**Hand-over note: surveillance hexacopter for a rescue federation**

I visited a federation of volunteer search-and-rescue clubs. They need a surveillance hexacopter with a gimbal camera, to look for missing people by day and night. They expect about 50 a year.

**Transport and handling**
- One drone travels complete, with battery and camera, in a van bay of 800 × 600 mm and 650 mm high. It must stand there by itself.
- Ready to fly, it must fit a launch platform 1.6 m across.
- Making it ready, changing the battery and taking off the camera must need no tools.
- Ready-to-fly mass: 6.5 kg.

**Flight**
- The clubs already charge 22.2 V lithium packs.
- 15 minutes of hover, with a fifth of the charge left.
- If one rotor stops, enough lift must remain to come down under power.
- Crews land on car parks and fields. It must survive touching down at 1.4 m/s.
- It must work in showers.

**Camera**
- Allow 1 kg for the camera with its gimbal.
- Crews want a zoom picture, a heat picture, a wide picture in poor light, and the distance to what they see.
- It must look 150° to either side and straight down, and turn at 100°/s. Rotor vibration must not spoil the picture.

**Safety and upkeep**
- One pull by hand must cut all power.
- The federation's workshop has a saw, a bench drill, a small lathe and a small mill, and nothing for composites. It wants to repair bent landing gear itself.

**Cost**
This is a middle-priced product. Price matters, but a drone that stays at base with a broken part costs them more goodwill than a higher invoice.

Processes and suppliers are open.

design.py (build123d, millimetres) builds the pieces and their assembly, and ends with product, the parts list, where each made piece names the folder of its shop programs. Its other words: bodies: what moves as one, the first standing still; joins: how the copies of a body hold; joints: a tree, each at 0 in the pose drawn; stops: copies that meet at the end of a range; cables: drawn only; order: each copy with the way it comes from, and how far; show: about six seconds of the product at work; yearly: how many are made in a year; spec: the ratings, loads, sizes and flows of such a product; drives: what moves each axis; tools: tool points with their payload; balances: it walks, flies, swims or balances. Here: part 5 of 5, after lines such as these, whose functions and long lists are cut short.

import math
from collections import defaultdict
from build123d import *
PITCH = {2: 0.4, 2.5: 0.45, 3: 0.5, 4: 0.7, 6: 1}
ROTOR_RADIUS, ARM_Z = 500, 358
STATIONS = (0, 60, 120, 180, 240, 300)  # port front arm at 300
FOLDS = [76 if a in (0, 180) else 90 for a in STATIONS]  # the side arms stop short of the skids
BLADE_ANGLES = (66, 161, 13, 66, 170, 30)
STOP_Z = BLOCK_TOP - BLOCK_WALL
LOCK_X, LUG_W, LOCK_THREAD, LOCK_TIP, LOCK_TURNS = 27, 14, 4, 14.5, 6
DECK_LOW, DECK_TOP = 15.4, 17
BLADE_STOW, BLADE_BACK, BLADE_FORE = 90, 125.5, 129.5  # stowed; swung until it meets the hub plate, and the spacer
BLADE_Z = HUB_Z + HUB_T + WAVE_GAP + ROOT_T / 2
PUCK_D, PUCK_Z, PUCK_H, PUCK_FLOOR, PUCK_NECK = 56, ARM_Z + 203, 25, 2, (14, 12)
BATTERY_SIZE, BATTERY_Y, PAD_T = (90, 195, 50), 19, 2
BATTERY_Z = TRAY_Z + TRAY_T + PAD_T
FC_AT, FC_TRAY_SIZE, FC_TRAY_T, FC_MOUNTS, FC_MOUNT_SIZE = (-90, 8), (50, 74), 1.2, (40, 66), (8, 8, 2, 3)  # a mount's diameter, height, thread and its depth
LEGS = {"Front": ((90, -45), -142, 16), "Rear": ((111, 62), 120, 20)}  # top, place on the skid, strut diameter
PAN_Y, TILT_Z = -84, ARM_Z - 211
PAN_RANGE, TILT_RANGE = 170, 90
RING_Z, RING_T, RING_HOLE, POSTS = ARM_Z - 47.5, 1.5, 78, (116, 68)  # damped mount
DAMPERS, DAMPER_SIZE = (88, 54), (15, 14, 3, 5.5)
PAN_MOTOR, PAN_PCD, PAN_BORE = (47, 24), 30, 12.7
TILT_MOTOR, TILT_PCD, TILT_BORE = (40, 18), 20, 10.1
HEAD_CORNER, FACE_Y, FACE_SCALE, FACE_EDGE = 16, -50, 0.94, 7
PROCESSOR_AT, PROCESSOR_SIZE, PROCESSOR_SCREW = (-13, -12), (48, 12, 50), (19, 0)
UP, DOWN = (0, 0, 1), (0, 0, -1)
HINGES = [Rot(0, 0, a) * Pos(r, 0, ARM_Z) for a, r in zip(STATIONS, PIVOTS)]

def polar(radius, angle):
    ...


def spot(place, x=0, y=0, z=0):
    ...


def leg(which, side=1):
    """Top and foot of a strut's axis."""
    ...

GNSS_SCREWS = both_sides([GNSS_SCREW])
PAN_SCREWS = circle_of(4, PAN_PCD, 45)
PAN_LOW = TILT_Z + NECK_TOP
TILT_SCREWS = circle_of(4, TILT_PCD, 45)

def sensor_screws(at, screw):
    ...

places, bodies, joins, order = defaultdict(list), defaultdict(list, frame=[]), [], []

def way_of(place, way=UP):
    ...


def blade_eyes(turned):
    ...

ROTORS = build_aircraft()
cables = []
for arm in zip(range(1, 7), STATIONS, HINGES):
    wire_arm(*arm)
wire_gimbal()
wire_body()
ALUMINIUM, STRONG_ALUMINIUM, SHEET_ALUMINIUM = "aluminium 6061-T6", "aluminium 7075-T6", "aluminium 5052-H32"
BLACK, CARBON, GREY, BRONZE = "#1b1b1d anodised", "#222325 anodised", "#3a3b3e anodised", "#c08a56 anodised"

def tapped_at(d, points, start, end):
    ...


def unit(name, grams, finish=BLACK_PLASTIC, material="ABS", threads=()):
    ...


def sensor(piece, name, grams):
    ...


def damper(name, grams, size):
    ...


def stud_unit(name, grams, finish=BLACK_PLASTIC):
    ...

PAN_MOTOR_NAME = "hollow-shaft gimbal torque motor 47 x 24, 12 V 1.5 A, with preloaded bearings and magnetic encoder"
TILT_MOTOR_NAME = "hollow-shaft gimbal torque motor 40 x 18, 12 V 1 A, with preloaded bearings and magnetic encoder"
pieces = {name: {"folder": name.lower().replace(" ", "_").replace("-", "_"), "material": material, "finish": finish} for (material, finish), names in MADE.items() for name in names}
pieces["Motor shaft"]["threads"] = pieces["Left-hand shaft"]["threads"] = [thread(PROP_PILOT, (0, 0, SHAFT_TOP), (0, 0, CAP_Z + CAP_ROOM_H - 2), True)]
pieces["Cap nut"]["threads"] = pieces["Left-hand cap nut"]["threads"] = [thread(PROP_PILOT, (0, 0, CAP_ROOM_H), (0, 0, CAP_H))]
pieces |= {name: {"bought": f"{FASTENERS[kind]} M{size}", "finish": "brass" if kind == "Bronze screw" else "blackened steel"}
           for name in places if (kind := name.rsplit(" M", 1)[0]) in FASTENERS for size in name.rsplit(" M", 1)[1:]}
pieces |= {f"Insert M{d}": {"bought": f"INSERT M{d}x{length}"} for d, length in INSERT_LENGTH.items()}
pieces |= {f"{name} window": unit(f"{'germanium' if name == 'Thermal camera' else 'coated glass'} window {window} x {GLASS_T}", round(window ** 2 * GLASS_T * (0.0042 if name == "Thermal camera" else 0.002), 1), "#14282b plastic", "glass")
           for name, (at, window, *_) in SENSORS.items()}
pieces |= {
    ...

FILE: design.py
    "Satellite receiver": unit("GNSS receiver with compass 5 V 0.5 W", 22, "#c9c2a8 plastic", threads=tapped_at(2.5, GNSS_SCREWS, 0, 6)),
    "Controller damper": damper("silicone vibration mount 8 x 8, M2", 1.2, FC_MOUNT_SIZE),
    "Gimbal damper": damper("silicone damping ball 15 x 14, M3", 3, DAMPER_SIZE),
    "Stub antenna": stud_unit("stub antenna 2.4 GHz on bulkhead stud", 4),
    "Side antenna": stud_unit("LTE antenna on bulkhead stud", 6),
    "Short antenna": stud_unit("video antenna 2.4 GHz on bulkhead stud", 10),
    "Long antenna": stud_unit("control antenna 868 MHz on bulkhead stud", 14),
    "Arming button": stud_unit("sealed push button 5 V 50 mA", 3, "brass"),
    "Link light": stud_unit("sealed LED indicator 12 V 10 mA", 2, "#8d9299 plastic"),
    "Cable bush": unit("slit rubber cable bush for a 7.5 mm hole, bore 5", 0.1, "black rubber", "rubber EPDM"),
    "Grommet": unit("rubber grommet for an 8 mm hole, bore 5", 0.3, "black rubber", "rubber EPDM"),
    "Pan motor stator": unit(PAN_MOTOR_NAME, 55, BLACK, ALUMINIUM, tapped_at(3, PAN_SCREWS, PAN_MOTOR[1], PAN_MOTOR[1] - 5.5)),
    "Pan motor rotor": unit(PAN_MOTOR_NAME, 40, BLACK, ALUMINIUM, tapped_at(3, PAN_SCREWS, 0, 5.5)),
    "Tilt motor stator": unit(TILT_MOTOR_NAME, 34, BLACK, ALUMINIUM, tapped_at(2.5, TILT_SCREWS, TILT_MOTOR[1], TILT_MOTOR[1] - 5.5)),
    "Tilt motor rotor": unit(TILT_MOTOR_NAME, 26, BLACK, ALUMINIUM, tapped_at(2.5, TILT_SCREWS, 0, 5.5)),
    "Zoom camera": sensor("Zoom camera", "10x zoom camera block 1080p, 12 V 2.4 W", 140),
    "Wide camera": sensor("Wide camera", "wide-angle low-light camera 5 V 0.7 W", 18),
    "Rangefinder": sensor("Rangefinder", "laser rangefinder 1500 m, 5 V 0.8 W", 20),
    "Thermal camera": sensor("Thermal camera", "thermal camera core 640 x 480, 5 V 1 W", 40),
    "Infrared lamp": sensor("Infrared lamp", "infrared illuminator 850 nm, 5 V 1 W", 14),
    "Video processor": unit("video processor with inertial sensor 12 V 1.5 W", 22, "green plastic", ALUMINIUM, tapped_at(2, sensor_screws((0, 0), PROCESSOR_SCREW), 0, -5))}

ARMS = range(1, len(STATIONS) + 1)
ROTOR_RPM = 6300  # 25 N of thrust at 20 A; it hovers at 4400
joints, stops, drives, stowed = [], [], [], {}
for k, station, hinge, blade_angle, fold, turned in zip(ARMS, STATIONS, HINGES, BLADE_ANGLES, FOLDS, ROTORS):
    # before an arm folds, its lock is undone and both blades are swung back along it
    ready = {f"lock {k}": 360 * LOCK_TURNS, f"rotor {k}": (station - blade_angle + 270) % 360 - 180, f"blade {k}a": BLADE_STOW, f"blade {k}b": -BLADE_STOW}
    stowed |= ready
    joints += [
        {"name": f"lock {k}", "type": "screw", "on": "frame", "moves": f"lock {k}", "at": list(spot(hinge, LOCK_X, 0, STOP_Z)), "axis": list(UP), "pitch": PITCH[LOCK_THREAD],
         "range": [0, 360 * LOCK_TURNS], "comes_out": True},
        {"name": f"fold {k}", "type": "hinge", "on": "frame", "moves": f"arm {k}", "at": list(hinge.position), "axis": way_of(hinge, (0, 1, 0)), "range": [0, fold],
         "after": ready, "holds_by": [f"Friction washer-{2 * k}", f"Hinge block-{k}"]},
        {"name": f"rotor {k}", "type": "hinge", "on": f"arm {k}", "moves": f"rotor {k}", "at": [*polar(ROTOR_RADIUS, station), ARM_Z + DECK_TOP], "axis": list(UP)}]
    for n, (which, eye) in enumerate(zip("ab", blade_eyes(turned)), 2 * k - 1):
        joints.append({"name": f"blade {k}{which}", "type": "hinge", "on": f"rotor {k}", "moves": f"blade {k}{which}", "at": list(spot(eye, z=BLADE_Z)), "axis": list(UP),
                       "range": [-BLADE_BACK, BLADE_FORE] if k % 2 else [-BLADE_FORE, BLADE_BACK], "holds_by": [f"Wave washer M6-{n}", *bodies[f"blade {k}{which}"]]})
    stops += [
        {"joint": f"lock {k}", "at": 0, "between": [f"Lock screw-{k}", f"Lock retainer-{k}"]},
        {"joint": f"fold {k}", "at": 0, "between": [f"Knuckle-{k}", f"Hinge block-{k}"]},
        {"joint": f"fold {k}", "at": fold, "between": [f"Knuckle-{k}", "Bottom plate-1"]}]
    # 330 rpm/V is 0.029 N m/A: 0.35 N m at 12 A, 0.58 at 20 A
    drives.append({"joint": f"rotor {k}", "by": [f"Stator-{k}", f"Magnet ring-{k}"], "rated": 0.35, "peak": 0.58, "speed": ROTOR_RPM * 6, "brake": False})
joints += [
    {"name": "pan", "type": "hinge", "on": "frame", "moves": "yoke", "at": [0, PAN_Y, PAN_LOW], "axis": list(UP), "range": [-PAN_RANGE, PAN_RANGE]},
    {"name": "tilt", "type": "hinge", "on": "yoke", "moves": "head", "at": [0, PAN_Y, TILT_Z], "axis": [1, 0, 0], "range": [-TILT_RANGE, TILT_RANGE]}]
drives += [
    {"joint": "pan", "by": ["Pan motor stator-1", "Pan motor rotor-1"], "rated": 0.15, "peak": 0.3, "speed": 120, "brake": False},
    {"joint": "tilt", "by": ["Tilt motor stator-1", "Tilt motor rotor-1"], "rated": 0.08, "peak": 0.15, "speed": 120, "brake": False}]


def folding(share, seconds):
    return {"move": {f"fold {k}": share * fold for k, fold in zip(ARMS, FOLDS)}, "seconds": seconds}


def scan(turns, pan, tilt, seconds):
    return {"move": {**{f"rotor {k}": 360 * turns * (1 if k % 2 else -1) for k in ARMS}, "pan": pan, "tilt": tilt}, "seconds": seconds, "steady": True}


product = {
    "name": "Surveillance hexacopter with gimbal camera",
    "yearly": 50,
    "pieces": pieces,
    "bodies": dict(bodies),
    "joins": joins,
    "joints": joints,
    "stops": stops,
    "drives": drives,
    "tools": [{"on": "Damper ring-1", "at": [0, PAN_Y, RING_Z], "payload_kg": 1}, {"on": "Front shell-1", "at": [0, PAN_Y + FACE_Y, TILT_Z], "payload_kg": 0}],
    "balances": True,
    "cables": cables,
    "order": order,
    "show": [{"move": stowed, "seconds": 0.6}, folding(1, 0.8), folding(0, 0.8), {"move": dict.fromkeys(stowed, 0), "seconds": 0.6},
             scan(1, 0, 0, 0.5), scan(4, 90, 30, 0.9), scan(9, -90, 45, 1.5), scan(12, 0, 90, 0.9), scan(15, 0, 0, 0.9)],
    "spec": {
        "grams": 6500,  # in aluminium and nylon it weighs 7.51 kg
        "size": [None, None, PUCK_Z + PUCK_H],
        "volts": 22.2,
        "loads": [*[{"on": f"Motor mount-{k}", "newtons": 27, "way": list(UP), "at": [*polar(ROTOR_RADIUS, STATIONS[k - 1]), ARM_Z + DECK_TOP]} for k in (1, 2)],  # full thrust from a fresh pack, on a long and a short arm
                  # a landing at 1.4 m/s: one leg's share of 20 g, its side load, the pack, and 45 N m from a long and a short arm as they overshoot
                  *[{"on": f"{which} socket-1", "newtons": 355, "way": list(DOWN), "at": list(leg(which)[0])} for which in LEGS],
                  *[{"on": f"{which} tee-1", "newtons": 65, "way": [1, 0, 0], "at": list(leg(which)[1])} for which in LEGS],
                  {"on": "Battery-1", "newtons": 365, "way": list(DOWN), "at": [0, BATTERY_Y, BATTERY_Z]},
                  *[{"on": f"Motor mount-{k}", "newtons": 145, "way": list(DOWN), "at": [*polar(ROTOR_RADIUS, STATIONS[k - 1]), ARM_Z + DECK_TOP]} for k in (1, 2)]]},
}
